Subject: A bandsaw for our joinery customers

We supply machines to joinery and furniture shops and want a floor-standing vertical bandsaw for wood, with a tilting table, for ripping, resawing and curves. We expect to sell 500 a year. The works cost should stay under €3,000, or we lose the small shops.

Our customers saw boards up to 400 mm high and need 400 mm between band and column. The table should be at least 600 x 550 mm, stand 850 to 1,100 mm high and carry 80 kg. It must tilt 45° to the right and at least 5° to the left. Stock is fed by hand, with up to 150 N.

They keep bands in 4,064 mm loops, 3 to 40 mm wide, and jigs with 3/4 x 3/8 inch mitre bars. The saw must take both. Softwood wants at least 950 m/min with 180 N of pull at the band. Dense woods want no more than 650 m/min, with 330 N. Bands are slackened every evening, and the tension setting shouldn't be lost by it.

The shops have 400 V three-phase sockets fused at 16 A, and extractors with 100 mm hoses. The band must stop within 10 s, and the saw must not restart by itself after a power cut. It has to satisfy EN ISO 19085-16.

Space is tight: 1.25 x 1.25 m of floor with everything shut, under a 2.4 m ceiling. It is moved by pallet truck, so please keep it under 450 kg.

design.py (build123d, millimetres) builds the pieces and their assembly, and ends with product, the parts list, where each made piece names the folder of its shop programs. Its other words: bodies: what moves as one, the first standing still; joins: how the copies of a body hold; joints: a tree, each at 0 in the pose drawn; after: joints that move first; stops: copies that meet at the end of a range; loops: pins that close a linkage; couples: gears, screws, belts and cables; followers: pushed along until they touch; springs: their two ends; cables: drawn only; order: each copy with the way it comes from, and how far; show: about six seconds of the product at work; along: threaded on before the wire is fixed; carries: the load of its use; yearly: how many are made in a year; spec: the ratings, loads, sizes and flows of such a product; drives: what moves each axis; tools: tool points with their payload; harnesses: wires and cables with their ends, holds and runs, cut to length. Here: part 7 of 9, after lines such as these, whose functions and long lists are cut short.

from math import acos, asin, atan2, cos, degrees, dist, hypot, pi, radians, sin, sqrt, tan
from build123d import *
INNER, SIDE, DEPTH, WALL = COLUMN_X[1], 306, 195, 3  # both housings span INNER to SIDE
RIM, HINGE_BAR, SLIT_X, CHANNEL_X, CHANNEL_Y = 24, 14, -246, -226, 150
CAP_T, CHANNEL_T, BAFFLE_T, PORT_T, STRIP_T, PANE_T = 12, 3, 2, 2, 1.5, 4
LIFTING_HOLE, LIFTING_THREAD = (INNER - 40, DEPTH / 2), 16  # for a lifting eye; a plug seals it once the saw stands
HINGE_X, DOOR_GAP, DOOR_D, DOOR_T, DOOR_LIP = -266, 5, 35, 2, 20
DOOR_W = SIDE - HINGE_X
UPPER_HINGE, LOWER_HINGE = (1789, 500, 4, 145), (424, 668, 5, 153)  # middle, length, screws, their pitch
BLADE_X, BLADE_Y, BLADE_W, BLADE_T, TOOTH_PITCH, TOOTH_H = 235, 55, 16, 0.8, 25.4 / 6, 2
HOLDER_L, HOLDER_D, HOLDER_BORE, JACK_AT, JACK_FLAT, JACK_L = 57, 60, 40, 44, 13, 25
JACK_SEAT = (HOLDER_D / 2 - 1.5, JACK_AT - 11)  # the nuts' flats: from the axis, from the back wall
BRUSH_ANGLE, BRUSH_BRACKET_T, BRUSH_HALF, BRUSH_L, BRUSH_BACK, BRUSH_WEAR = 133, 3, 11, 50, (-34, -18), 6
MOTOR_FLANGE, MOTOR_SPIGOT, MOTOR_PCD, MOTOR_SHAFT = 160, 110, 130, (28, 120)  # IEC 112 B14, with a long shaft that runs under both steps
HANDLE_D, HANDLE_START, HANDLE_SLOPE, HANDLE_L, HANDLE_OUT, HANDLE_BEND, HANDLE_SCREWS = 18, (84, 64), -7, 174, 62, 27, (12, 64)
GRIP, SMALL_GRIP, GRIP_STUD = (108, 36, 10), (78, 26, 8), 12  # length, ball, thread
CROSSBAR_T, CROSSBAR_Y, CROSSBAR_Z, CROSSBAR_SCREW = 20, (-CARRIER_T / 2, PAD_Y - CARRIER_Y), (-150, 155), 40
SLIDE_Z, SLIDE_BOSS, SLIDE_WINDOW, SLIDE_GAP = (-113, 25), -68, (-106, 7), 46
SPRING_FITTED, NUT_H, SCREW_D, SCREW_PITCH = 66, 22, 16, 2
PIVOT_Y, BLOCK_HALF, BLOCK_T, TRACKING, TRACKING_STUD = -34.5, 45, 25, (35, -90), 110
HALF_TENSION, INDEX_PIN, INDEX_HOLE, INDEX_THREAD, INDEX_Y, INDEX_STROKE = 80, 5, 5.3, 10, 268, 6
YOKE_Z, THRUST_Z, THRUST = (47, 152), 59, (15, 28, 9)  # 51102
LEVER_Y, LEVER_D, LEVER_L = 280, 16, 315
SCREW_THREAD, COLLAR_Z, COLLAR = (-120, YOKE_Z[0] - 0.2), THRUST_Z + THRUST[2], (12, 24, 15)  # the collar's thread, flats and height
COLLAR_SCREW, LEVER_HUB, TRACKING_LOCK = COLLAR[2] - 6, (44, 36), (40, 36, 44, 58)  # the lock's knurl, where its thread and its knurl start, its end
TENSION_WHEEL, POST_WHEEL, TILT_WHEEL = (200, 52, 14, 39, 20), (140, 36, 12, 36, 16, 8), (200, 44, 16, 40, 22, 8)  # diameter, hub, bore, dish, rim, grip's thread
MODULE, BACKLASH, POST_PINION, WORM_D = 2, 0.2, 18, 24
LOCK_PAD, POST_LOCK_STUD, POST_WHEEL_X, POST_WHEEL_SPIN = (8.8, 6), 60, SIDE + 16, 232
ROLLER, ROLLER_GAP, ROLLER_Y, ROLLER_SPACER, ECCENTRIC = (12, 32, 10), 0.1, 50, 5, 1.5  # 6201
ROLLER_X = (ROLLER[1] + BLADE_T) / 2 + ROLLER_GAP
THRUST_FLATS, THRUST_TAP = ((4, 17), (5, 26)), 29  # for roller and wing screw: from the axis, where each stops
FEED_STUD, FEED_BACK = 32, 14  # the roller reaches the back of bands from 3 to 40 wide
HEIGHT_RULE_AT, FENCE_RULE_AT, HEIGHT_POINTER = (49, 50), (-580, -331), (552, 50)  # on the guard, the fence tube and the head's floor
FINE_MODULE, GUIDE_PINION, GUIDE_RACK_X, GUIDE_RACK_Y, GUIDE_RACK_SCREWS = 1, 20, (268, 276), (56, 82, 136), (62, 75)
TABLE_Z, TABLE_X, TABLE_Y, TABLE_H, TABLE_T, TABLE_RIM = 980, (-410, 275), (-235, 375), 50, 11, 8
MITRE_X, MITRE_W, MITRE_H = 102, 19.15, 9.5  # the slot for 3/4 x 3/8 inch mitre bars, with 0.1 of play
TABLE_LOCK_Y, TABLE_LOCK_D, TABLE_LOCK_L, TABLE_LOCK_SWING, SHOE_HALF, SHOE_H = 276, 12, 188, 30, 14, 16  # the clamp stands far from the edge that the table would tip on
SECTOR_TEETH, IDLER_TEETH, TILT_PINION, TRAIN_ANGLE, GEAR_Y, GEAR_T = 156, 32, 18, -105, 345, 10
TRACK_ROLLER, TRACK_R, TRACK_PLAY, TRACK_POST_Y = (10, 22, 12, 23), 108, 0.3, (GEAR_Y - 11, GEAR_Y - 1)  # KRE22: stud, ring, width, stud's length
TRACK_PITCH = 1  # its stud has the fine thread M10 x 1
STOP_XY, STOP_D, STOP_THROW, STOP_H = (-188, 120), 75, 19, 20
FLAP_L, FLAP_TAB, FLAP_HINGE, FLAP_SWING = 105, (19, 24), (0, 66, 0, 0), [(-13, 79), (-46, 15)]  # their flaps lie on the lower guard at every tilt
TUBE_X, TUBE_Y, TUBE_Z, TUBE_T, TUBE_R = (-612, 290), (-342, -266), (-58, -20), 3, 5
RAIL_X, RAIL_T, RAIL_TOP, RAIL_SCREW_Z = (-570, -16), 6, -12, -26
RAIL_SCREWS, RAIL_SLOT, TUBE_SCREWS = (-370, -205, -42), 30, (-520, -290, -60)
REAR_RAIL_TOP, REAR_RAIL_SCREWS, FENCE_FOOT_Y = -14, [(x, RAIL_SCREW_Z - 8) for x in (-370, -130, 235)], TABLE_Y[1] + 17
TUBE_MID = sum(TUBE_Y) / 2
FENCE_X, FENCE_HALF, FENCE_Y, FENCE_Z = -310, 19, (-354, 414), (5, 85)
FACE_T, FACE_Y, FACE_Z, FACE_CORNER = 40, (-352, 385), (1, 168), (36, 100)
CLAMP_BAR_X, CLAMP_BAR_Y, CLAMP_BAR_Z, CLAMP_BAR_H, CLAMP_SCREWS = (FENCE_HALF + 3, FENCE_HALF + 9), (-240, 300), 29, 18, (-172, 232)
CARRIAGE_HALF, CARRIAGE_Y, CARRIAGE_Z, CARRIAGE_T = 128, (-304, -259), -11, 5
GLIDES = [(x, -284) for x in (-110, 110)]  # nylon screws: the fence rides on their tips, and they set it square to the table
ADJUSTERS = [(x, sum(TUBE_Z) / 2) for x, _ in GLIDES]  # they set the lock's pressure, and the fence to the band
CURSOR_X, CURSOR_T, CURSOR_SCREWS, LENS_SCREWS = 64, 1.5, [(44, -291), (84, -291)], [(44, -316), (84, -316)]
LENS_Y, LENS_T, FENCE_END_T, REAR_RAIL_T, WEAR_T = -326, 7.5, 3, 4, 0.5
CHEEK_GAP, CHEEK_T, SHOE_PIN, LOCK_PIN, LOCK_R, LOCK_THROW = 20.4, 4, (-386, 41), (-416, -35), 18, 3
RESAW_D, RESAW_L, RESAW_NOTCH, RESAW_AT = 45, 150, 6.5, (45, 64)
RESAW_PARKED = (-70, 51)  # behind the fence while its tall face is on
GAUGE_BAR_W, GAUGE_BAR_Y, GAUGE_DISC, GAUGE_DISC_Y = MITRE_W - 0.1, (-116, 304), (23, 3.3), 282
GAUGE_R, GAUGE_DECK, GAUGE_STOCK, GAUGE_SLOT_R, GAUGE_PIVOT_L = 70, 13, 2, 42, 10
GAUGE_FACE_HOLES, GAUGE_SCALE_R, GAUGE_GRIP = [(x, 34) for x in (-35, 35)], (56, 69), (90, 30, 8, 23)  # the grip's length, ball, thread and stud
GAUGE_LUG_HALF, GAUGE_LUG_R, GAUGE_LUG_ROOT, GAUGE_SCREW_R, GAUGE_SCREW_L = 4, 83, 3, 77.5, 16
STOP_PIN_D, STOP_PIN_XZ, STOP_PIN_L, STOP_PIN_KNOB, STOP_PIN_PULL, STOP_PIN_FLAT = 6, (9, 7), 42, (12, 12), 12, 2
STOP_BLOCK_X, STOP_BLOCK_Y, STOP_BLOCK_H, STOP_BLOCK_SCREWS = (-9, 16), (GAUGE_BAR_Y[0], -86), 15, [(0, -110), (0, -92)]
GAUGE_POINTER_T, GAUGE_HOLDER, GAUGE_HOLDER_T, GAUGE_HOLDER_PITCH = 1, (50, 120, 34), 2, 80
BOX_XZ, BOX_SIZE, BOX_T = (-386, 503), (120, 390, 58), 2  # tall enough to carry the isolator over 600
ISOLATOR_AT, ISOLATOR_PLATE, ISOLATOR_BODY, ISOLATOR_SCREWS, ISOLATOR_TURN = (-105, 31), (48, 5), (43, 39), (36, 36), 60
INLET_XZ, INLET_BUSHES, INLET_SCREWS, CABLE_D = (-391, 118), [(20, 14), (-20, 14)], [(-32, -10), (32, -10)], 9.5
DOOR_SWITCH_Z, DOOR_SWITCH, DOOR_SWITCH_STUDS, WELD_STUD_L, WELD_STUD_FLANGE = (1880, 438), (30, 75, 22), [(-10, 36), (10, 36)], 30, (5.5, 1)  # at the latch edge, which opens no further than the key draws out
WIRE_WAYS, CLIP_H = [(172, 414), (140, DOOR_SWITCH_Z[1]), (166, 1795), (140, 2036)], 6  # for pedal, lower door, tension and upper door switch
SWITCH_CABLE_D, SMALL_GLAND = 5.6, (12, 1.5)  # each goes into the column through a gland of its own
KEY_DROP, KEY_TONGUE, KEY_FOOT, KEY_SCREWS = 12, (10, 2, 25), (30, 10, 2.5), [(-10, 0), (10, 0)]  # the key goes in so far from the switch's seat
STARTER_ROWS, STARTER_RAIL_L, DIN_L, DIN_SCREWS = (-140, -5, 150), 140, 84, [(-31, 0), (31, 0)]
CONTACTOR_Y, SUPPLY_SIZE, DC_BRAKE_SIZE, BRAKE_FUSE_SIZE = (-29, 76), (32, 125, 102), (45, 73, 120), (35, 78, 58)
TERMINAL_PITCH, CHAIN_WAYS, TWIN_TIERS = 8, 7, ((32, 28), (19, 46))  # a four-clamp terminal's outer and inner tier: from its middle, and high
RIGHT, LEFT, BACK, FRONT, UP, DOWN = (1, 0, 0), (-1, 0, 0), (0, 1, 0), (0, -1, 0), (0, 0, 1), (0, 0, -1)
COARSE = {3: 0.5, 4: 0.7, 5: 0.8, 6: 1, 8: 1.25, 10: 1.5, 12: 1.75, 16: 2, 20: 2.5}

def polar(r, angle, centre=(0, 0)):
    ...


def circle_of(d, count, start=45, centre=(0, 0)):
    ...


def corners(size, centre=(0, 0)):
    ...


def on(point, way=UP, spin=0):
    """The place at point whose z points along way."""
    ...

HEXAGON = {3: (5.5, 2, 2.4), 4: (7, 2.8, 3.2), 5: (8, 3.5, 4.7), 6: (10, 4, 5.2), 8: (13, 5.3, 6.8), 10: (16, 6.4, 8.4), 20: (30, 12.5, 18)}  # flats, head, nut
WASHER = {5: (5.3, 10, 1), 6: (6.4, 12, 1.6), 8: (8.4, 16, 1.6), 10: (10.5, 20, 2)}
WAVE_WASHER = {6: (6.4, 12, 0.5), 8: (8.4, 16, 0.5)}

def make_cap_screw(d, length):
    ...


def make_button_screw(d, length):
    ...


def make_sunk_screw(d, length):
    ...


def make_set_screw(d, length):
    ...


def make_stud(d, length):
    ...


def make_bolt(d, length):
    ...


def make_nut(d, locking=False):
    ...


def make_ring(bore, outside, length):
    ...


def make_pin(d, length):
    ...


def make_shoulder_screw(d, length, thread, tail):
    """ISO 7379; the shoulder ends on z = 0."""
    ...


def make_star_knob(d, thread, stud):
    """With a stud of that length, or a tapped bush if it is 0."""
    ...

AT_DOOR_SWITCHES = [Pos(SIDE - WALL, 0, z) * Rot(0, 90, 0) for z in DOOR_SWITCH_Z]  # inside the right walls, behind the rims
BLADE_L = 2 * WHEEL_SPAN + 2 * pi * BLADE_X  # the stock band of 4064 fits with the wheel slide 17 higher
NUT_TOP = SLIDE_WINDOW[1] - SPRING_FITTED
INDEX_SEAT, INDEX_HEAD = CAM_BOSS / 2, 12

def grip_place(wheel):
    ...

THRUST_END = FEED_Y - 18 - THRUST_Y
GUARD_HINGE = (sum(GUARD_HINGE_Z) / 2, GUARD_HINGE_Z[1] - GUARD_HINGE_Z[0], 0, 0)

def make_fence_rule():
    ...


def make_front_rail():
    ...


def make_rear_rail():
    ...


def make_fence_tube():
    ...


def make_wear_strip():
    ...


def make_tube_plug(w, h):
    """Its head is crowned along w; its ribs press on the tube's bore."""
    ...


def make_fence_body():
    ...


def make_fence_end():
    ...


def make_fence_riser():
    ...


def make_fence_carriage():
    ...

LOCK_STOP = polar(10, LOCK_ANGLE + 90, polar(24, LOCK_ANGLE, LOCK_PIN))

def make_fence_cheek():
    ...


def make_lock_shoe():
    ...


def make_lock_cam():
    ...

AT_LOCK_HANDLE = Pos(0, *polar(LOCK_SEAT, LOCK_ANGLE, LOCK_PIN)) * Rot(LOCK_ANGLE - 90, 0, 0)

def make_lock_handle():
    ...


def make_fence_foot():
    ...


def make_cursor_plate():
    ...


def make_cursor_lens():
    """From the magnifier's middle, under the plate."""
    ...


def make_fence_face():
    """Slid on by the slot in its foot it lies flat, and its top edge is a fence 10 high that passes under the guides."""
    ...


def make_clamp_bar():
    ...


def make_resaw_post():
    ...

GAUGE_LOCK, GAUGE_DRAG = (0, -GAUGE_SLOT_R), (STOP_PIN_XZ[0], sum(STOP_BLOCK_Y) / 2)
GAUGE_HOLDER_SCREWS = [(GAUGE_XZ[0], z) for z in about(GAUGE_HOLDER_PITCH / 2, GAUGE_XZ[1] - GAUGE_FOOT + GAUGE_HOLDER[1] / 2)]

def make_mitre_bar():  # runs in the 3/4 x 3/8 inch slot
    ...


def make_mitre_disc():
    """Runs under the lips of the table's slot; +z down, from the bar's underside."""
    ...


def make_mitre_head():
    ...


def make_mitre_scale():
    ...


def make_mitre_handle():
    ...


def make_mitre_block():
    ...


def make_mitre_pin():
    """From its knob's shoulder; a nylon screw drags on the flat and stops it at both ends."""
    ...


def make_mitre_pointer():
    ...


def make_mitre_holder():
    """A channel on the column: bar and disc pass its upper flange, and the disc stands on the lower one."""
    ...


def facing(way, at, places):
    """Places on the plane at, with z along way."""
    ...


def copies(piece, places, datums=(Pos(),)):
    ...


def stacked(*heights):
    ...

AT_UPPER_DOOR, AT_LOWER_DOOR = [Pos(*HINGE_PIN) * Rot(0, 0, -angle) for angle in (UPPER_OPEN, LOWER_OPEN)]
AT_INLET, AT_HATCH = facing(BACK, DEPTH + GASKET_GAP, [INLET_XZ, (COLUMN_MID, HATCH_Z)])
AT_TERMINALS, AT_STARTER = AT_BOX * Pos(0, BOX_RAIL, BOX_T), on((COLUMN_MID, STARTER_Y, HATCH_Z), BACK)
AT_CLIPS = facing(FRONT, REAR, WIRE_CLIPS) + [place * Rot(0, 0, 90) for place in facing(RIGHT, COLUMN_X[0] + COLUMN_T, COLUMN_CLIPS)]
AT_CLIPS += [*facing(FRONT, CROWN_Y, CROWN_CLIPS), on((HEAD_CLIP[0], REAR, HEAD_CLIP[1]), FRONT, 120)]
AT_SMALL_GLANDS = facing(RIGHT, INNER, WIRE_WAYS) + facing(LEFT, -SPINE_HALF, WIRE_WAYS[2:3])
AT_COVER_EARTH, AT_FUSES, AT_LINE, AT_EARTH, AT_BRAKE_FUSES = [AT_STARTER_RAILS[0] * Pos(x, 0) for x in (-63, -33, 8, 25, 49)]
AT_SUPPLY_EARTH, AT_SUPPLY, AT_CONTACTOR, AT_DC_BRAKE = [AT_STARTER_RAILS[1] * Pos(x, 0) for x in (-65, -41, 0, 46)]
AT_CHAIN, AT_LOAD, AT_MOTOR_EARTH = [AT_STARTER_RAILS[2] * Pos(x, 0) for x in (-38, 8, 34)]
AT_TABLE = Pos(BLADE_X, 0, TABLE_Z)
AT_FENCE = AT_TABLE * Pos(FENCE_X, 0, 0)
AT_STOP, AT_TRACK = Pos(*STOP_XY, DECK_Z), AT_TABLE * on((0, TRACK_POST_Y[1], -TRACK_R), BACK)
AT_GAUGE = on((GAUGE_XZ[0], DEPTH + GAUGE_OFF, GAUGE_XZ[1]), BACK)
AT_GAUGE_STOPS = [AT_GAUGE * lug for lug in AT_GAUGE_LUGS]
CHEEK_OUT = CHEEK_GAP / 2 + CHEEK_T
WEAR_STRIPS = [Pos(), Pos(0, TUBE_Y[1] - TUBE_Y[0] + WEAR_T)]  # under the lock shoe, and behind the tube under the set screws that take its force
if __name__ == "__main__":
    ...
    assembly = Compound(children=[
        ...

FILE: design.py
        on((STOP_XY[0] + STOP_THROW, STOP_XY[1], TABLE_Z - TABLE_H - HEXAGON[10][1]), UP, 30) * make_bolt(10, 100),  # Stop bolt
        AT_STOP * on((STOP_THROW, 0, STOP_H - 0.2), UP, 30) * make_nut(10),  # Stop nut

        AT_TABLE * make_front_rail(),  # Front rail
        *copies(make_ring(*WASHER[8]), facing(FRONT, TABLE_Y[0] - RAIL_T, [(x, RAIL_SCREW_Z) for x in RAIL_SCREWS]), AT_TABLE),  # Front rail washer
        *copies(make_button_screw(8, 20), facing(FRONT, TABLE_Y[0] - RAIL_T - WASHER[8][2], [(x, RAIL_SCREW_Z) for x in RAIL_SCREWS]), AT_TABLE),  # Front rail screw
        AT_TABLE * make_rear_rail(),  # Rear rail
        *copies(make_button_screw(8, 16), facing(BACK, TABLE_Y[1] + REAR_RAIL_T, REAR_RAIL_SCREWS), AT_TABLE),  # Rear rail screw
        AT_TABLE * make_fence_tube(),  # Fence tube
        *copies(make_cap_screw(6, 12), facing(DOWN, TUBE_Z[0] - RAIL_T, [(x, TUBE_MID) for x in TUBE_SCREWS]), AT_TABLE),  # Tube screw
        *copies(make_wear_strip(), WEAR_STRIPS, AT_TABLE),  # Wear strip
        AT_TABLE * Pos(*FENCE_RULE_AT, TUBE_Z[1]) * make_fence_rule(),  # Fence rule
        *copies(make_tube_plug(TUBE_Y[1] - TUBE_Y[0], TUBE_Z[1] - TUBE_Z[0]), [on((x, TUBE_MID, sum(TUBE_Z) / 2), way) for x, way in zip(TUBE_X, (LEFT, RIGHT))], AT_TABLE),  # Tube plug
        AT_FENCE * make_fence_body(),  # Fence body
        AT_FENCE * make_fence_end(),  # Fence end
        AT_FENCE * on((0, FENCE_Y[1], sum(FENCE_Z) / 2), BACK, 90) * make_tube_plug(FENCE_Z[1] - FENCE_Z[0], 2 * FENCE_HALF),  # Fence plug
        AT_FENCE * make_fence_riser(),  # Fence riser
        AT_FENCE * make_fence_carriage(),  # Fence carriage
        *copies(make_set_screw(12, 20), facing(UP, TUBE_Z[1] + 20, GLIDES), AT_FENCE),  # Glide screw
        *copies(make_set_screw(12, 10), facing(BACK, TUBE_Y[1] + WEAR_T + 10, ADJUSTERS), AT_FENCE),  # Fence set screw
        AT_FENCE * Pos(0, FENCE_FOOT_Y, REAR_RAIL_TOP) * make_fence_foot(),  # Fence foot
        AT_FENCE * on((0, FENCE_FOOT_Y, FENCE_Z[0]), DOWN) * make_nut(6),  # Foot nut
        *copies(make_fence_cheek(), [Pos(-CHEEK_OUT, 0), Pos(CHEEK_GAP / 2, 0)], AT_FENCE),  # Fence cheek
        AT_FENCE * make_lock_shoe(),  # Lock shoe
        AT_FENCE * on((-CHEEK_OUT, *SHOE_PIN), LEFT) * make_cap_screw(6, 35),  # Shoe bolt
        AT_FENCE * on((CHEEK_OUT, *SHOE_PIN), RIGHT) * make_nut(6, True),  # Shoe nut
        AT_FENCE * make_lock_cam(),  # Lock cam
        AT_FENCE * on((CHEEK_GAP / 2 - 0.6, *LOCK_PIN), RIGHT) * make_ring(*WAVE_WASHER[8]),  # Cam wave washer
        AT_FENCE * AT_LOCK_HANDLE * make_lock_handle(),  # Lock handle
        AT_FENCE * on((-CHEEK_OUT, *LOCK_PIN), LEFT) * make_cap_screw(8, 40),  # Cam bolt
        AT_FENCE * on((CHEEK_OUT, *LOCK_PIN), RIGHT) * make_nut(8, True),  # Cam nut
        AT_FENCE * on((-14, *LOCK_STOP), RIGHT) * make_pin(6, 28),  # Cam stop pin
        AT_FENCE * make_cursor_plate(),  # Cursor plate
        *copies(make_ring(*WASHER[6]), facing(UP, CARRIAGE_Z + CURSOR_T, CURSOR_SCREWS), AT_FENCE),  # Cursor washer
        *copies(make_button_screw(6, 10), facing(UP, CARRIAGE_Z + CURSOR_T + WASHER[6][2], CURSOR_SCREWS), AT_FENCE),  # Cursor screw
        AT_FENCE * Pos(CURSOR_X, LENS_Y, CARRIAGE_Z) * make_cursor_lens(),  # Cursor lens
        *copies(make_button_screw(5, 8), facing(UP, CARRIAGE_Z + CURSOR_T, LENS_SCREWS), AT_FENCE),  # Lens screw
        AT_FENCE * make_fence_face(),  # Fence face
        AT_FENCE * make_clamp_bar(),  # Clamp bar
        *copies(make_stud(6, 60), facing(RIGHT, CLAMP_BAR_X[1], [(y, CLAMP_BAR_Z) for y in CLAMP_SCREWS]), AT_FENCE),  # Clamp screw
        *copies(make_star_knob(44, 6, 0), facing(LEFT, -FENCE_HALF, [(y, CLAMP_BAR_Z) for y in CLAMP_SCREWS]), AT_FENCE),  # Fence knob
        AT_FENCE * Pos(-FENCE_HALF - RESAW_D / 2, RESAW_PARKED[0]) * make_resaw_post(),  # Resaw post
        AT_FENCE * on((-FENCE_HALF - RESAW_D, *RESAW_PARKED), LEFT) * make_star_knob(56, 6, 60),  # Resaw knob

        AT_GAUGE * make_mitre_holder(),  # Mitre holder
        *copies(make_button_screw(5, 6), facing(BACK, DEPTH + GAUGE_HOLDER_T, GAUGE_HOLDER_SCREWS)),  # Mitre holder screw
        AT_GAUGE * make_mitre_bar(),  # Mitre bar
        AT_GAUGE * on((0, GAUGE_DISC_Y, -MITRE_H), DOWN) * make_mitre_disc(),  # Mitre disc
        AT_GAUGE * on((0, GAUGE_DISC_Y, -MITRE_H - GAUGE_DISC[1]), DOWN) * make_sunk_screw(5, 12),  # Mitre disc screw
        AT_GAUGE * make_mitre_head(),  # Mitre head
        AT_GAUGE * make_shoulder_screw(6, GAUGE_PIVOT_L, 5, 9.5),  # Mitre pivot
        AT_GAUGE * Pos(0, 0, GAUGE_DECK) * make_mitre_scale(),  # Mitre scale
        *copies(make_set_screw(4, GAUGE_SCREW_L), stacked(GAUGE_SCREW_L - GAUGE_LUG_HALF - STOP_PIN_XZ[0] + STOP_PIN_D / 2), AT_GAUGE_STOPS),  # Mitre stop screw
        *copies(make_nut(4), AT_GAUGE_STOPS),  # Mitre stop nut
        AT_GAUGE * Pos(*GAUGE_LOCK, GAUGE_DECK) * make_ring(*WASHER[8]),  # Mitre washer
        AT_GAUGE * Pos(*GAUGE_LOCK, GAUGE_DECK + WASHER[8][2]) * make_mitre_handle(),  # Mitre handle
        AT_GAUGE * make_mitre_block(),  # Mitre block
        AT_GAUGE * on((STOP_PIN_XZ[0], STOP_BLOCK_Y[0], STOP_PIN_XZ[1]), BACK, -90) * make_mitre_pin(),  # Mitre pin
        AT_GAUGE * Pos(*GAUGE_DRAG, STOP_BLOCK_H - 0.02) * make_set_screw(4, 6),  # Mitre drag screw
        AT_GAUGE * Pos(0, 0, STOP_BLOCK_H) * make_mitre_pointer(),  # Mitre pointer
        *copies(make_button_screw(4, 25), facing(UP, STOP_BLOCK_H + GAUGE_POINTER_T, STOP_BLOCK_SCREWS), AT_GAUGE),  # Mitre block screw
    ])


# ---------------------------------------------------------------- product

YELLOW, BLACK, RED, BLACKENED = "#e9b91e paint", "#232325 paint", "#d8262a paint", "blackened steel"
S235, DC01, FREE_CUTTING, C45, IRON = "mild steel S235", "steel DC01", "free-cutting steel 11SMnPb30", "steel C45", "cast iron"
PHASES = ("brown", "black", "grey")


def made(material, finish, names, **more):
    return {name: {"folder": name.lower().replace(" ", "_"), "material": material, "finish": finish, **more} for name in names.split(", ")}


def standard(finish, sizes):
    return {name: {"bought": size, "finish": finish} for size, names in sizes.items() for name in names.split(", ")}


def unit(name, material, finish, grams, *threads):
    return {"bought": name, "material": material, "finish": finish, "grams": grams, **({"threads": list(threads)} if threads else {})}


def thread(male, d, start, end, pitch=None):
    """Between two heights on the piece's axis, or two points."""
    ends = [list(p) if isinstance(p, tuple) else [0, 0, p] for p in (start, end)]
    return {"male": male, "d": d, "pitch": pitch or COARSE[d], "from": ends[0], "to": ends[1]}


def named(text):
    """The copies in a list such as "Wheel-2, Jack screw-1..4, Column"."""
    out = []
    for item in text.split(", "):
        name, _, numbers = item.partition("-")
        first, _, last = (numbers or "1").partition("..")
        out += [item] if item[0] == "@" else [f"{name}-{k}" for k in range(int(first), int(last or first) + 1)]
    return out


def joined(how, pairs):
    return [[copy, named(base)[0], how] for base, others in pairs.items() for copy in named(others)]


def put(text, way=None, travel=60, **more):
    return {"put": named(text), **({"from": list(way), "travel": travel} if way else {}), **more}


def led(text, *path):
    """Put in by several straight moves, given from its place outward."""
    return {"put": named(text), "path": [list(move) for move in path]}


def group(name, *steps):
    return {"group": name, "steps": list(steps)}


def spot(place, x=0, y=0, z=0):
    return list((place * Pos(x, y, z)).position)


def heading(place, way=UP):
    return list(Vector(spot(place, *way)) - place.position)


def joint(name, kind, base, at, axis, span=None, **more):
    """It moves the body of its own name."""
    return {"name": name, "type": kind, "on": base, "moves": name, "at": list(at), "axis": list(axis), **({"range": list(span)} if span else {}), **more}


def stop(name, at, text):
    return {"joint": name, "at": at, "between": named(text)}


MOTOR = "IEC induction motor 112M B14, 3.75 kW, 1440 rpm, 400 V 8 A, cast-iron frame, long shaft 28 x 120 on a 6306 bearing"
WHEEL_BEARING_NAME, THRUST_NAME = "sealed ball bearing 6206-2RS, 30 x 62 x 16", "thrust ball bearing 51102, 15 x 28 x 9"
TRACK_NAME = "stud-type track roller with eccentric collar KRE22-PP, 22 x 12, stud M10x1, 23 long"
STRUT = "gas strut 8/18, stroke 200, 485 between eyes of 10, 300 N"
CRANK_ROLLER = "yoke-type track roller bearing NUTR2052, 20 x 52 x 25, sealed and greased"
INDEX_PLUNGER = "spring-loaded indexing plunger with rest position, M10, pin 5, stroke 6"
SHUTTER = "roll-up cover: constant-force spring strip 84 x 0.3 on a spool with a 10 bore, 550 travel, 85 N"
MICROSWITCH = "sealed snap-action microswitch V3, IP67, plunger, 1 NO, 3 A 30 V DC, potted two-core cable"
LEVER_SWITCH = "sealed snap-action microswitch V3, IP67, long roller lever, 1 NO, 3 A 30 V DC, potted two-core cable"
INTERLOCK = "key-operated safety interlock switch, IP67, 1 NC with positive opening to IEC 60947-5-1, 2 A 24 V DC, enclosed screw terminals"
ISOLATOR = "switch-disconnector 3-pole, 16 A 400 V, padlockable, red on yellow, panel mounting, front 48 square"
START, STOP = "industrial push button 22 mm, 40 mm head, momentary, 1 NO, 400 V", "emergency stop button 22 mm, 76 mm head, pull release, 1 NC, 400 V"

PIECES = {
    **made(S235, YELLOW, "Base plate, Base front, Base rib, Column, Column back, Column cap, Hinge bar, Blade channel, Lower housing, Deck, Deck band, Axle channel, Axle holder, Weld boss, Guide boss, Brake boss, "
           "Brake rib, Gearbox pad, Shutter lug, "
           "Spring post, Dust chute, Insert clamp, Baffle, Trunnion bracket, Bracket cheek, Gear plate, Port flange, Port tube, Port cross, Head back, Head wrap, Head rim, Head floor, Guard well, Head beam, Head spine, "
           "Crown beam, Track post, Brush bracket, Lower guard, Stop disc, Front rail, Rear rail, Fence tube, Fence body, Fence end, Fence riser, Fence carriage, Fence cheek"),
    **made(DC01, YELLOW, "Upper door, Upper door rim, Upper door lip, Lower door, Lower door end, Door baffle, Door chute, Door chute lip, Switch plate"),
    **made(DC01, BLACK, "Junction box, Junction lid, Axle cover, Blade guard, Magnet arm, Guard door, Feed bracket, Cursor plate"),
    **made(DC01, RED, "Tension pointer, Height pointer, Tilt pointer"),
    **made(S235, BLACK, "Inlet plate, Motor plate, Motor handle, Shutter hood, Brake tab, Brake arm, Brake band, Strut bracket, Shutter pad"),
    **made(C45, BLACKENED, "Tilt sector"),
    **made(S235, BLACKENED, "Bearing spacer, Holder washer, Crossbar, Gearbox cover, Guard block, Lower guide bracket, Guide apron, Guide lug, Guide rack, Trunnion shoe, Clamp bar, Lock shoe, Guide head, Slit pin"),
    **made(FREE_CUTTING, BLACKENED, "Axle washer, Tracking lock, Screw collar, Lever hub, Roller spacer, Roller knob, Thrust bar, Tilt spacer, Lock handle, Worm shaft"),
    **made(FREE_CUTTING, "chrome", "Latch knob, Grip, Small grip, Feed knob, Guide knob, Resaw post"),
    **made("alloy steel 42CrMo4", BLACKENED, "Lower axle, Upper axle, Release shaft"),
    **made(C45, BLACKENED, "Axle block, Tension screw, Lift yoke, Release lever, Post pinion, Guide pinion, Worm, Rack, Roller pin, Thrust roller, Tilt idler, Tilt pinion, Lock cam, Guide post"),
    **made(C45, "chrome", "Slide bar"),
    **made(IRON, "#333336 paint", "Wheel"),
    **made(IRON, BLACK, "Wheel pulley, Motor pulley, Release bearing, Post gearbox, Trunnion, Trunnion seat"),
    **made("ductile iron", BLACK, "Wheel slide"),
    **made(IRON, "ground steel", "Table", inside=BLACK),
    **made("aluminium A356", "polished aluminium", "Tension handwheel, Post handwheel, Tilt handwheel", inside=YELLOW),
    **made("bronze CuSn12", "bronze", "Tension nut, Post gib, Lock pad"),
    **made("bronze CuAl10", "bronze", "Worm wheel"),
    **made("aluminium 6063-T6", "anodised aluminium", "Fence face"),
    **made("aluminium 6063-T6", "polished aluminium", "Pedal"),
    **made("aluminium 6061-T6", "aluminium", "Throat insert"),
    **made("aluminium 6061-T6", BLACK, "Badge"),
    **made("aluminium 5052-H32", "anodised aluminium", "Height rule, Fence rule, Tilt scale"),
    **made("aluminium 5052-H32", "#1c1c1e anodised", "Tension scale"),
    **made("stainless steel 304", "stainless steel", "Wear strip"),
    **made("spring steel", BLACKENED, "Brake spring"),
    **made("rubber PU", "#e8b400 plastic", "Tyre"),
    **made("PC", "clear", "Side window, Door window, Guard window"),
    **made("acrylic", "clear", "Cursor lens"),
    **made("acetal (POM)", "black plastic", "Dust insert, Fence foot"),
    **made("ABS", "white plastic", "Throat strip"),
    **made("ABS V0", "black plastic", "Switch pod"),
    **made("PP", "black plastic", "Pedal cap"),
    **made("aluminium A356", BLACK, "Mitre head"),
    **made(C45, "ground steel", "Mitre bar"),
    **made(FREE_CUTTING, BLACKENED, "Mitre disc, Mitre block, Mitre pin"),
    **made(FREE_CUTTING, "chrome", "Mitre handle"),
    **made("aluminium 5052-H32", "anodised aluminium", "Mitre scale"),
    **made(DC01, RED, "Mitre pointer"),
    **made(DC01, BLACK, "Mitre holder"),
    **made("structural steel S355", BLACK, "Brake lever"),
    **made(DC01, YELLOW, "Upper door sill, Table shield, Shield flap, Hatch cover"),
    **made(S235, YELLOW, "Starter bar"),
    **made("galvanised steel DX51D", "zinc steel", "Starter plate"),
    **made("foam", "black rubber", "Hatch gasket, Panel gasket, Pod gasket, Inlet gasket"),  # closed-cell EPDM
    **standard(BLACKENED, {
        "ISO10642 M3x6": "Door key screw", "ISO7380 M3x16": "Microswitch screw", "ISO7380 M4x5": "Shutter screw", "ISO7380 M4x6": "Window screw, Shield screw, Scale screw, Height pointer screw, Tilt pointer screw, DIN rail screw",
        "ISO7380 M4x8": "Hinge screw, Upper door screw, Lower door screw, Lid screw, Lanyard screw", "ISO7380 M4x12": "Mains inlet screw",
        "ISO7380 M4x16": "Isolator screw", "ISO4762 M3x8": "Pod screw", "ISO7380 M5x6": "Insert screw, Mitre holder screw",
        "ISO7380 M5x8": "Switch plate screw, Box screw, Lower guard screw, Lens screw", "ISO7380 M5x10": "Inlet screw", "ISO7380 M5x35": "Guard screw, Brush bolt", "ISO7089 M5": "Brush washer, Pointer washer", "ISO4032 M5": "Brush nut",
        "ISO7380 M6x8": "Port screw, Badge screw", "ISO7380 M6x10": "Cursor screw", "ISO7380 M6x12": "Feed bracket screw", "ISO7380 M6x20": "Thrust screw", "ISO7380 M6x25": "Handle screw",
        "ISO7380 M8x16": "Rear rail screw", "ISO7380 M8x20": "Front rail screw", "ISO4762 M4x6": "Latch stud", "ISO4762 M4x25": "Guide rack screw", "ISO4762 M5x20": "Roller screw", "ISO4762 M6x8": "Post stop screw",
        "ISO4762 M6x12": "Tube screw", "ISO4762 M6x16": "Cover screw", "ISO4762 M6x35": "Shoe bolt", "ISO4762 M6x60": "Guide head screw",
        "ISO4762 M8x30": "Gearbox screw", "ISO4026 M8x12": "Gearbox jack screw", "ISO4762 M8x16": "Strut bracket screw", "ISO4762 M8x20": "Axle screw, Seat screw, Sector screw", "ISO4762 M8x25": "Pulley screw, Release bearing screw, Trunnion screw",
        "ISO4762 M8x40": "Cam bolt", "ISO4762 M10x30": "Crossbar screw", "ISO10642 M5x20": "Rack screw", "ISO10642 M8x25": "Motor screw",
        "ISO4026 M6x8": "Bar set screw", "ISO4026 M6x12": "Handwheel set screw", "ISO4026 M8x8": "Pulley set screw", "ISO4026 M8x10": "Lever set screw", "ISO4026 M4x5": "Levelling screw, Knob set screw", "ISO4026 M6x6": "Collar set screw",
        "ISO4026 M6x25": "Gib screw", "ISO4035 M6": "Gib nut", "ISO7089 M6": "Badge washer, Feed bracket washer, Cursor washer", "ISO7089 M8": "Front rail washer, Mitre washer",
        "ISO4026 M4x16": "Mitre stop screw", "ISO4032 M4": "Mitre stop nut, Upper door nut, Lower door nut, Stud nut, Mains inlet nut", "ISO7380 M4x25": "Mitre block screw", "ISO10642 M5x12": "Mitre disc screw",
        "ISO7040 M6": "Shoe nut", "ISO7040 M8": "Cam nut", "ISO7040 M5": "Latch nut", "ISO4032 M8": "Stop pivot nut",
        "ISO7089 M10": "Motor lock washer", "DIN137 M6": "Latch wave washer", "DIN137 M8": "Cam wave washer",
        "ISO2338 3x18": "Worm pin", "ISO2338 4x10": "Pointer pin", "ISO2338 6x28": "Cam stop pin", "ISO2338 8x30": "Striker pin", "ISO2338 12x120": "Axle pivot pin"}),
    **standard("zinc steel", {
        "ISO4026 M10x25": "Jack screw", "ISO4035 M10": "Jack nut", "ISO7380 M5x6": "Axle cover screw", "ISO4017 M10x45": "Base bolt", "ISO4017 M10x100": "Stop bolt", "ISO7089 M10": "Base washer", "ISO4032 M3": "Microswitch nut", "ISO4032 M6": "Foot nut",
        "ISO4032 M10": "Stop nut", "ISO4035 M20": "Axle nut", "ISO7380 M5x10": "Earth screw, Earth stud", "ISO4032 M5": "Earth nut", "ISO7380 M8x12": "Pedal screw"}),
    **standard("bright steel", {"MAGNET 6x3": "Guard magnet", "BEARING 6201": "Side roller inner, Side roller outer", "BEARING 626": "Thrust roller inner, Thrust roller outer"}),
    "Blade": {**unit(f"band saw blade {BLADE_W} x {BLADE_T}, 6 teeth an inch, welded loop of {BLADE_L:.0f}", "spring steel", "#3d484c steel", 380), "flexible": True},
    "Belt": unit("ribbed belt 8 PK 990", "rubber CR", "black rubber", 150),
    "Motor case": unit(MOTOR, IRON, BLACK, 36500, *[thread(False, 8, (*p, 0), (*p, -18)) for p in circle_of(MOTOR_PCD, 4)]),
    "Motor shaft": unit(MOTOR, C45, "bright steel", 1700),
    "Rating plate": unit(MOTOR, "aluminium", "aluminium", 5.5),
    "Wheel bearing outer": unit(WHEEL_BEARING_NAME, "bearing steel 100Cr6", "bright steel", 135),
    "Wheel bearing inner": unit(WHEEL_BEARING_NAME, "bearing steel 100Cr6", "bright steel", 62),
    "Wheel bearing seal": unit(WHEEL_BEARING_NAME, "rubber NBR", "#d8391e plastic", 2),
    "Wheel circlip": {**unit("bore circlip DIN 472 62 x 2, groove 65 x 2.15", "spring steel", BLACKENED, 12), "flexible": True},
    "Thrust bearing housing washer": unit(THRUST_NAME, "bearing steel 100Cr6", "ground steel", 8.9),
    "Thrust bearing balls": unit(THRUST_NAME, "bearing steel 100Cr6", "bright steel", 6),
    "Thrust bearing shaft washer": unit(THRUST_NAME, "bearing steel 100Cr6", "ground steel", 9.1),
    "Tension spring": unit("die spring ISO 10243 extra heavy, hole 40, rod 20, 76 long, 379 N/mm", "spring steel", "yellow", 300),
    "Shutter strip": unit(SHUTTER, "spring steel", BLACKENED, 32),
    "Shutter roll": unit(SHUTTER, "spring steel", BLACKENED, 180),
    "Shutter pivot": unit("shoulder screw 10 x 90, M8, ISO 7379, 12.9", "alloy steel", BLACKENED, 69, thread(True, 8, 0, -13)),
    "Grease nipple": unit("cone-head lubricating nipple M6, 7 across flats", "zinc steel", "zinc steel", 3.1, thread(True, 6, 0, -5.5)),
    "Worm wheel key": unit("parallel key DIN6885 A 5 x 5 x 18, steel C45", C45, "bright steel", 3.3),
    "Track roller stud": unit(TRACK_NAME, "bearing steel 100Cr6", BLACKENED, 30, thread(True, TRACK_ROLLER[0], -10, -TRACK_ROLLER[3], TRACK_PITCH)),
    "Track nut": unit("hexagon nut with fine thread, ISO 8673 M10x1, class 8", "mild steel", BLACKENED, 10, thread(False, TRACK_ROLLER[0], 0, HEXAGON[10][2], TRACK_PITCH)),
    "Track roller ring": unit(TRACK_NAME, "bearing steel 100Cr6", "bright steel", 22),
    "Crank roller inner": unit(CRANK_ROLLER, "bearing steel 100Cr6", "bright steel", 80),
    "Crank roller outer": unit(CRANK_ROLLER, "bearing steel 100Cr6", "bright steel", 240),
    "Crank circlip": {**unit("circlip DIN 471 20 x 1.2", "spring steel", BLACKENED, 2), "flexible": True},
    "Index plunger body": unit(INDEX_PLUNGER, FREE_CUTTING, BLACKENED, 15, thread(True, INDEX_THREAD, INDEX_SEAT, LEVER_HUB[0] / 2 + 1)),
    "Index plunger pin": unit(INDEX_PLUNGER, "alloy steel", BLACKENED, 30),
    "Gas strut rod": unit(STRUT, C45, "chrome", 105),
    "Gas strut tube": unit(STRUT, "mild steel", BLACK, 145),
    "Strut pivot": unit("shoulder screw 10 x 10, M8, 12.9", "alloy steel", BLACKENED, 20, thread(True, 8, 0, -11)),
    "Tilt bush": unit("sintered bronze bush 16 x 22 x 20", "sintered bronze SINT-A50, oil-soaked", "bronze", 24),
    "Thrust spacer": unit("spacer sleeve 6.2 x 10 x 7", "mild steel", BLACKENED, 3),
    "Brake lining": unit("flexible moulded brake lining 16 x 5, 148 long, rubber-bonded", "rubber NBR", "dark grey plastic", 22),
    "Brush": unit(f"block brush {BRUSH_L} x {2 * BRUSH_HALF}, nylon bristles", "PA6", "black plastic", 25),
    **{f"{door} hinge {leaf} leaf": unit(f"piano hinge 32 x 1, {hinge[1]} long, steel", "mild steel", BLACKENED, hinge[1] * 0.19)
       for door, hinge in (("Upper", UPPER_HINGE), ("Lower", LOWER_HINGE), ("Guard", GUARD_HINGE), ("Flap", FLAP_HINGE)) for leaf in ("fixed", "moving")},
    "Latch screw": unit("shoulder screw 6 x 20, M5, ISO 7379, 12.9", "alloy steel", BLACKENED, 8, thread(True, 5, 0, -9.5)),
    "Motor pivot": unit("shoulder screw 12 x 15, M10, 12.9", "alloy steel", BLACKENED, 38, thread(True, 10, 0, -14)),
    "Brake pivot": unit("shoulder screw 12 x 10, M10, 12.9", "alloy steel", BLACKENED, 35, thread(True, 10, 0, -16)),
    "Idler screw": unit("shoulder screw 10 x 10, M8, ISO 7379, 12.9", "alloy steel", BLACKENED, 21, thread(True, 8, 0, -13)),
    "Stop pivot": unit("shoulder screw 10 x 20, M8, ISO 7379, 12.9", "alloy steel", BLACKENED, 27, thread(True, 8, 0, -13)),
    "Mitre pivot": unit("shoulder screw 6 x 10, M5, ISO 7379, 12.9", "alloy steel", BLACKENED, 6, thread(True, 5, 0, -9.5)),
    "Pointer pivot": unit("shoulder screw 5 x 3, M4", "alloy steel", BLACKENED, 2.4, thread(True, 4, 0, -6)),
    "Mitre drag screw": unit("nylon set screw M4 x 6", "PA6", "white plastic", 0.1, thread(True, 4, 0, -6)),
    "Motor lock lever": unit("adjustable clamping lever M10 x 25, lever 92 mm", "zinc", BLACK, 198, thread(True, 10, 0, -25)),
    "Table lock lever": unit("reversible ratchet clamping lever M12 x 70, lever 188 mm", "mild steel", BLACKENED, 410, thread(True, TABLE_LOCK_D, 0, -70)),
    "Guide lock lever": unit("adjustable clamping lever M8 x 20, lever 63 mm", "zinc", BLACK, 70, thread(True, 8, 0, -20)),
    "Tracking knob": unit("star knob 56, M10x110 stud", "aluminium", "chrome", 150, thread(True, 10, 0, -TRACKING_STUD)),
    "Post lock knob": unit("star knob 56, M8x60 stud", "aluminium", "chrome", 110, thread(True, 8, 0, -POST_LOCK_STUD)),
    "Resaw knob": unit("star knob 56, M6x60 stud", "aluminium", "chrome", 100, thread(True, 6, 0, -60)),
    "Clamp screw": unit("stud bolt DIN 976-1 M6 x 60", S235, "zinc steel", 11, thread(True, 6, 0, -60)),
    **{name: unit("serrated lock washer DIN 6798 A 5.3", "spring steel", "zinc steel", 0.3) for name in ("Earth washer", "Earth stud washer")},
    **{name: unit("split lock washer DIN 127 B 8", "spring steel", BLACKENED, 1.6) for name in ("Axle lock washer", "Pulley lock washer")},
    "Track lock washer": unit("split lock washer DIN 127 B 10", "spring steel", BLACKENED, 2.5),
    **{name: unit("shim ring DIN 988 12 x 18 x 1.6", "mild steel", "bright steel", 1.8) for name in ("Motor shim", "Brake shim")},
    "Fence knob": unit("star knob 44, M6 threaded bush", "aluminium", "chrome", 45, thread(False, 6, 0, 19)),
    "Wing screw": unit("T-head thumb screw M6 x 10", "zinc", "chrome", 25, thread(True, 6, 0, -10)),
    "Glide screw": unit("nylon set screw M12 x 20", "PA6", "white plastic", 2, thread(True, 12, 0, -20)),
    "Fence set screw": unit("brass set screw M12 x 10, flat point", "brass C360", "brass", 8, thread(True, 12, 0, -10)),
    "Tube plug": unit("ribbed plug for tube 76 x 38 x 3", "HDPE", "black plastic", 14),
    "Fence plug": unit("ribbed plug for tube 80 x 38 x 3", "HDPE", "black plastic", 14),
    "Pedal stud": unit("push-in rubber bumper 16 x 4, hole 8", "rubber", "black rubber", 1),
    "Start button body": unit(START, "PA6", "black plastic", 30, thread(True, 22, 0, -16, 1)),
    "Start button cap": unit(START, "PC", "#f2c500 plastic", 8),
    "Stop button body": unit(STOP, "PA6", "black plastic", 50, thread(True, 22, 0, -16, 1)),
    "Stop button cap": unit(STOP, "PC", "#d8262a plastic", 35),
    "Stop button lens": unit(STOP, "PC", "#1d2623 plastic", 2),
    "Button nut": unit("ring nut M22 x 1", "PA6", "black plastic", 2, thread(False, 22, 0, 6, 1)),
    "Microswitch body": unit(MICROSWITCH, "pbt", "black plastic", 6.1),
    "Microswitch plunger": unit(MICROSWITCH, "pbt", "red plastic", 0.1),
    "Tension switch body": unit(LEVER_SWITCH, "pbt", "black plastic", 6.1),
    "Tension switch lever": unit(LEVER_SWITCH, "stainless steel 304", "stainless steel", 1.2),
    "Contactor": unit("contactor 3-pole 12 A with 1 NO and 1 NC, coil 24 V DC with suppressor, and overload relay 7 to 10 A", "PA6-GF30 V0", "light grey plastic", 380),
    "Control supply": unit("rail power supply, two-phase 400 V AC in, 24 V DC 2.5 A out, PELV, short-circuit proof", "PC V0", "grey plastic", 450),
    "Injection brake": unit("rail DC injection brake module for motors to 7.5 kW, 400 V, 25 A, with standstill detection and interlock contact", "PC V0", "light grey plastic", 600),
    "Mains inlet": unit("panel mains inlet IEC 60309, 16 A 400 V, 3P+E, IP44, shrouded screw terminals", "PA6", "#c8281e plastic", 95),

    "Isolator body": unit(ISOLATOR, "PA6", "black plastic", 85, *[thread(False, 4, (*p, -BOX_T), (*p, -BOX_T - 12)) for p in corners(ISOLATOR_SCREWS)]),
    "Isolator plate": unit(ISOLATOR, "ABS", "#f2c500 plastic", 15),
    "Isolator knob": unit(ISOLATOR, "PA6", "#d8262a plastic", 14),
    "Corner seal": unit("bead of polyurethane seam sealer", "rubber PU", "black rubber", 1.3),
    "Blanking plug": unit("push-in blanking plug for a 20 mm conduit hole", "PA6", "black plastic", 1.2),
    "Door switch body": unit(INTERLOCK, "pbt", "black plastic", 60),
    "Door key": unit("actuator key for a safety interlock, for hinged doors", "stainless steel 304", "stainless steel", 6),
    "Door switch stud": unit(f"threaded weld stud ISO 13918 PT, M4 x {WELD_STUD_L}", "mild steel", "copper", 2.5, thread(True, 4, -1, -WELD_STUD_L)),
    "Control fuses": unit("rail fuse terminal, 2 poles, with fuses 6.3 x 32, 1 A 500 V", "PA6", "light grey plastic", 42),
    "Brake fuses": unit("rail fuse holder, 2 poles, with fuses 10 x 38, 12 A gG 500 V", "PA6", "light grey plastic", 125),
    "Power terminals": unit("rail terminal block 4 mm2, 3 poles of four clamps each, 800 V 32 A", "PA6", "light grey plastic", 60),
    "Control terminals": unit(f"rail terminal block, {CHAIN_WAYS} poles, feed-through, for 0.25 to 6 mm2", "PA6", "light grey plastic", 100),
    "Lifting hole plug": unit("socket blanking plug M16 x 12, with a sealing coat on its thread", "zinc steel", "zinc steel", 14, thread(True, LIFTING_THREAD, 0, -CAP_T)),
    "Small gland": unit("cable gland M12 x 1.5, cable 3 to 6.5 mm, IP68, nylon", "PA6", "black plastic", 4, thread(True, SMALL_GLAND[0], 0, -9, SMALL_GLAND[1])),
    "DIN rail": unit(f"DIN rail 35 x 7.5, {DIN_L} long", "mild steel", "zinc steel", 30),
    "Starter rail": unit(f"DIN rail 35 x 7.5, {STARTER_RAIL_L} long", "mild steel", "zinc steel", 50),
    "Supply terminals": unit("rail terminal block 6 mm2, 3 poles and earth, 800 V 41 A", "PA6", "light grey plastic", 62),
    "Earth terminal": unit("rail earth terminal 6 mm2", "PA6", "green plastic", 20),
    "Wire clip": unit("self-adhesive wire clip for 6 mm", "PA6", "black plastic", 1.3),
    "Cable bush": unit("cord bush, push-in, for round cable 9.5, hole 16", "PA6", "black plastic", 3),
    "Cable gland": unit("cable gland M20 x 1.5, cable 7 to 13 mm, nylon", "PA6", "black plastic", 9, thread(True, 20, 0, -9, 1.5)),
    "Gland nut": unit("gland locknut M20 x 1.5", "PA6", "black plastic", 2, thread(False, 20, 0, 5, 1.5)),
}
for name, threads in {
    "Grip": [thread(True, GRIP[2], 0, -GRIP_STUD)], "Small grip": [thread(True, SMALL_GRIP[2], 0, -GRIP_STUD)],
    "Mitre handle": [thread(True, GAUGE_GRIP[2], 0, -GAUGE_GRIP[3])], "Mitre bar": [thread(False, GAUGE_GRIP[2], (*GAUGE_LOCK, 0), (*GAUGE_LOCK, -MITRE_H))],
    "Motor handle": [thread(False, GRIP[2], (HANDLE_L, HANDLE_OUT, 0), (HANDLE_L, HANDLE_OUT - GRIP_STUD - 3, 0))],
    "Release lever": [thread(False, 10, LEVER_L, LEVER_L - 16)],
    **{name: [thread(False, SMALL_GRIP[2], *[tuple(spot(grip_place(wheel), z=z)) for z in (0, -GRIP_STUD - 1)])] for name, wheel in (("Post handwheel", POST_WHEEL), ("Tilt handwheel", TILT_WHEEL))},
    "Clamp bar": [thread(False, 6, *[(x, y, CLAMP_BAR_Z) for x in CLAMP_BAR_X]) for y in CLAMP_SCREWS],
    "Tension screw": [thread(True, SCREW_D, *SCREW_THREAD), thread(True, COLLAR[0], COLLAR_Z, COLLAR_Z + COLLAR[2] + 1)],
    "Tension nut": [thread(False, SCREW_D, NUT_TOP - NUT_H, NUT_TOP)], "Screw collar": [thread(False, 12, 0, 15)],
    "Feed knob": [thread(True, 6, -2, -FEED_STUD)], "Thrust bar": [thread(False, 6, THRUST_END, THRUST_END - THRUST_TAP)],
    "Axle holder": [thread(False, 10, *[(*polar(r, angle), JACK_AT) for r in (JACK_SEAT[0], HOLDER_BORE / 2)]) for angle in range(0, 360, 90)],
    "Fence foot": [thread(True, 6, 8, 28)], "Fence body": [thread(False, 6, *[(0, FENCE_FOOT_Y, FENCE_Z[0] + z) for z in (0, TUBE_T)])],
    "Lock handle": [thread(True, 8, 0, -8)], "Lock cam": [thread(False, 8, *[tuple(spot(AT_LOCK_HANDLE, z=z)) for z in (0, -8.5)])],
}.items():
    PIECES[name]["threads"] = threads

SIDE_ROLLERS, GUIDES, FLAPS = range(1, 5), (1, 2), (1, 2)
POST_RATIO = radians(MODULE * POST_PINION / 2)  # mm of post for a degree of its pinion
GUIDE_RATIO = radians(FINE_MODULE * GUIDE_PINION / 2)
TILT_RATIO = SECTOR_TEETH / TILT_PINION
FENCE_RANGE = (CHANNEL_X - (BLADE_X + FENCE_X - FENCE_HALF), -BLADE_T / 2 - (FENCE_X + FENCE_HALF + FACE_T))
ECCENTRIC_SPARE = degrees(asin((2 * ROLLER_X - ROLLER[1]) / ECCENTRIC))  # until the rollers meet, for the thinnest band
DOOR_SHUT = degrees((DOOR_GAP - KEY_FOOT[2]) / DOOR_W)  # past the latched place, until the key's foot lands on the rim
UPPER_FACE, LOWER_FACE = heading(AT_UPPER_DOOR, BACK), heading(AT_LOWER_DOOR, BACK)
UNDER_BRACKET = (0, 0, -120), (0, 250, 0)
PAST_RIM = (0, -50, 0), (0, 0, 40), (-40, 0, 0), (0, -100, 0)
SLIDE_RANGE = (CROSSBAR_Z[0] + CROSSBAR_T - SLIDE_Z[0], YOKE_Z[0] - SLIDE_Z[1])  # for bands up to 4074 long


def wheel_steps(k):
    front, rear = 2 * k - 1, 2 * k
    return [put(f"Wheel-{k}"), put(f"Tyre-{k}", FRONT), put(f"Wheel circlip-{front}", FRONT), put(f"Wheel circlip-{rear}", BACK),
            put(f"Wheel bearing outer-{rear}, Wheel bearing inner-{rear}, Wheel bearing seal-{rear}", BACK), put(f"Bearing spacer-{k}", FRONT),
            put(f"Wheel bearing outer-{front}, Wheel bearing inner-{front}, Wheel bearing seal-{front}", FRONT)]


def door_nut_steps(hinge_nuts, stud_nut, door):
    moves = lambda *path: [heading(door, move) for move in path]
    return [led(hinge_nuts, *moves((0, -8, 0), (30, 0, 0), (0, 60, 0))), led(stud_nut, *moves((-30, 0, 0), (0, 60, 0)))]


def guide_steps(g):
    left, right = (LEFT, RIGHT) if g == 1 else (RIGHT, LEFT)
    steps = [put(f"Guide head-{g}")]
    for k in (2 * g - 1, 2 * g):
        steps += [group(f"side roller {k}", put(f"Roller pin-{k}"), put(f"Side roller inner-{2 * k}, Side roller outer-{2 * k}", FRONT), put(f"Roller spacer-{k}", FRONT),
                        put(f"Side roller inner-{2 * k - 1}, Side roller outer-{2 * k - 1}", FRONT), put(f"Roller knob-{k}", FRONT), put(f"Roller screw-{k}", FRONT)), put(f"@side roller {k}", FRONT, 120)]
    return steps + [
        group(f"thrust roller {g}", put(f"Thrust roller-{g}"), put(f"Thrust roller outer-{g}, Thrust roller inner-{g}", left)),
        group(f"thrust bar {g}", put(f"Thrust bar-{g}"), put(f"Thrust spacer-{g}", left), put(f"@thrust roller {g}", left), put(f"Thrust screw-{g}", left)), put(f"@thrust bar {g}", FRONT, 140),
        put(f"Wing screw-{3 * g - 2}", left), put(f"Wing screw-{3 * g - 1}..{3 * g}", right)]


def wire_end(copy, by, place, at, out, **more):
    return {"on": copy, "by": by, "at": spot(place, *at), "out": heading(place, out), **more}


def clamps(copy, place, x, y, z, pitch=TERMINAL_PITCH):
    """Clamps side by side about x, in the upper face of a unit on a rail if y is negative, else in its lower face."""
    return wire_end(named(copy)[0], "ferrule", place, (x, y, z), BACK if y > 0 else FRONT, row=list(RIGHT), pitch=pitch)


TOP, BOTTOM, OUTER_TIER, INNER_TIER = -1, 1, 0, 1


def twin_clamps(copy, place, side, tier, x=0):
    end, top = TWIN_TIERS[tier]
    return clamps(copy, place, x, side * end, top - 10)


def contactor_clamps(side, tier, x):
    """Outer tiers: the poles at x = 0, 8 and 16, and below, at -16 and -8, the overload contact.
    Inner tiers: above, the NC contact at 8 and 16; below, the coil at -16 and 16 and the holding contact at 0 and 8."""
    return clamps("Contactor", AT_CONTACTOR, x, CONTACTOR_Y[side > 0] - side * 12 * tier, (40, 62)[tier])


def supply_clamps(side, x):
    """Above: earth at x = -12, the phases at 4 and 12. Below: 0 V at -12 and -4, +24 V at 4 and 12."""
    return clamps("Control supply", AT_SUPPLY, x, side * SUPPLY_SIZE[1] / 2, SUPPLY_SIZE[2] - 24)


def brake_clamps(side, x):
    """Three pairs at each end. Above: start input at x = -14, supply at 14. Below: interlock contact at -14, output at 14."""
    return clamps("Injection brake", AT_DC_BRAKE, x, side * DC_BRAKE_SIZE[1] / 2, DC_BRAKE_SIZE[2] - 24, 7)


def brake_fuse_clamps(side):
    w, h, depth = BRAKE_FUSE_SIZE
    return clamps("Brake fuses", AT_BRAKE_FUSES, 0, side * h / 2, depth - 24, w / 2)


def chain_clamps(side, first, last):
    """Of the control terminals with these numbers."""
    return clamps("Control terminals", AT_CHAIN, (first + last - CHAIN_WAYS - 1) * TERMINAL_PITCH / 2, side * 22, 24)


def earth_clamp(k, place, side):
    return clamps(f"Earth terminal-{k}", place, 0, side * 22, 24)


def on_plate(*points):
    return [spot(AT_STARTER, *point) for point in points]


def interlock_end(k):
    return wire_end(f"Door switch body-{k + 1}", "ferrule", AT_DOOR_SWITCHES[k], (0, 2 * WALL + DOOR_SWITCH[1], -KEY_DROP), BACK, row=list(UP), pitch=6)


def switch_cable(name, end, nets, side, first, glands, clips, via):
    """Two cores from a switch, through its gland in the column, to two neighbours among the control terminals."""
    return {"name": name, "after": "Microswitch screw-3",
            "ends": {"switch": end, "x": chain_clamps(side, first, first + 1) | {"after": "Box screw-5"}},
            "holds": {**{f"c{k}": clip_hold(k) for k in clips}, **{f"g{k}": {"by": f"Small gland-{k}", "at": spot(AT_SMALL_GLANDS[k - 1], z=8), "along": list(LEFT)} for k in glands}},
            "runs": [["switch", *via, "x"]],
            "cables": [{"kind": "2x0.75 cable", "d": SWITCH_CABLE_D, "from": "switch", "to": "x",
                        "cores": [[net, str(k), str(k), colour, 0.25] for k, net, colour in zip((1, 2), nets, ("brown", "blue"))]}]}


def clip_hold(k):
    return {"by": f"Wire clip-{k}", "at": spot(AT_CLIPS[k - 1], z=CLIP_H), "along": heading(AT_CLIPS[k - 1], RIGHT)}


def power_cable(name, net, ends, bush, holds, via, strip, phases, earth):
    """Four cores from the far end through a bush of the column to a terminal block and an earth terminal of the starter."""
    return {"name": name, "after": "Gland nut-1",
            "ends": {**dict(zip(("far", "k", "pe"), ends)), "strip": {"by": "strip", "at": strip, "along": list(UP)}},
            "holds": {**holds, "bush": {"by": f"Cable bush-{bush}", "at": spot(AT_INLET, *INLET_BUSHES[bush - 1], 1), "along": list(FRONT)}},
            "runs": [["far", *via, "strip"], ["strip", *phases, "k"], ["strip", *earth, "pe"]],
            "cables": [{"kind": "4x1.5 rubber cable 750 V", "d": CABLE_D, "from": "far", "to": "strip",
                        "cores": [[f"{net}{k}", str(k), str(k), colour, 8] for k, colour in enumerate(PHASES, 1)] + [["PE", "4", "4", "green-yellow", 0]]}],
            "wires": [[f"{net}{k}", f"strip.{k}", f"k.{k}", f"1.5 mm2 {colour}", 8] for k, colour in enumerate(PHASES, 1)] + [["PE", "strip.4", "pe.1", "1.5 mm2 green-yellow"]]}


def jumper(name, after, start, end, run, wires):
    """Short wires, pin to pin, between two neighbours."""
    return {"name": name, "after": after, "ends": {"a": start, "b": end}, "runs": [["a", *run, "b"]], "wires": [[net, f"a.{k}", f"b.{k}", *wire] for k, (net, *wire) in enumerate(wires, 1)]}


CONTROL_WIRE, EARTH_WIRE = ("0.75 mm2 blue", 0.25), ("1.5 mm2 green-yellow",)


def bench_wires(name, start, end, run, nets, wire):
    """On the starter's plate, before it goes into the column."""
    return jumper(name, "Earth terminal-1", start, end, run, [(net, *wire) for net in nets.split()])


product = {
    "name": "18-inch vertical bandsaw, 400 V",
    "yearly": 500,
    "pieces": PIECES,
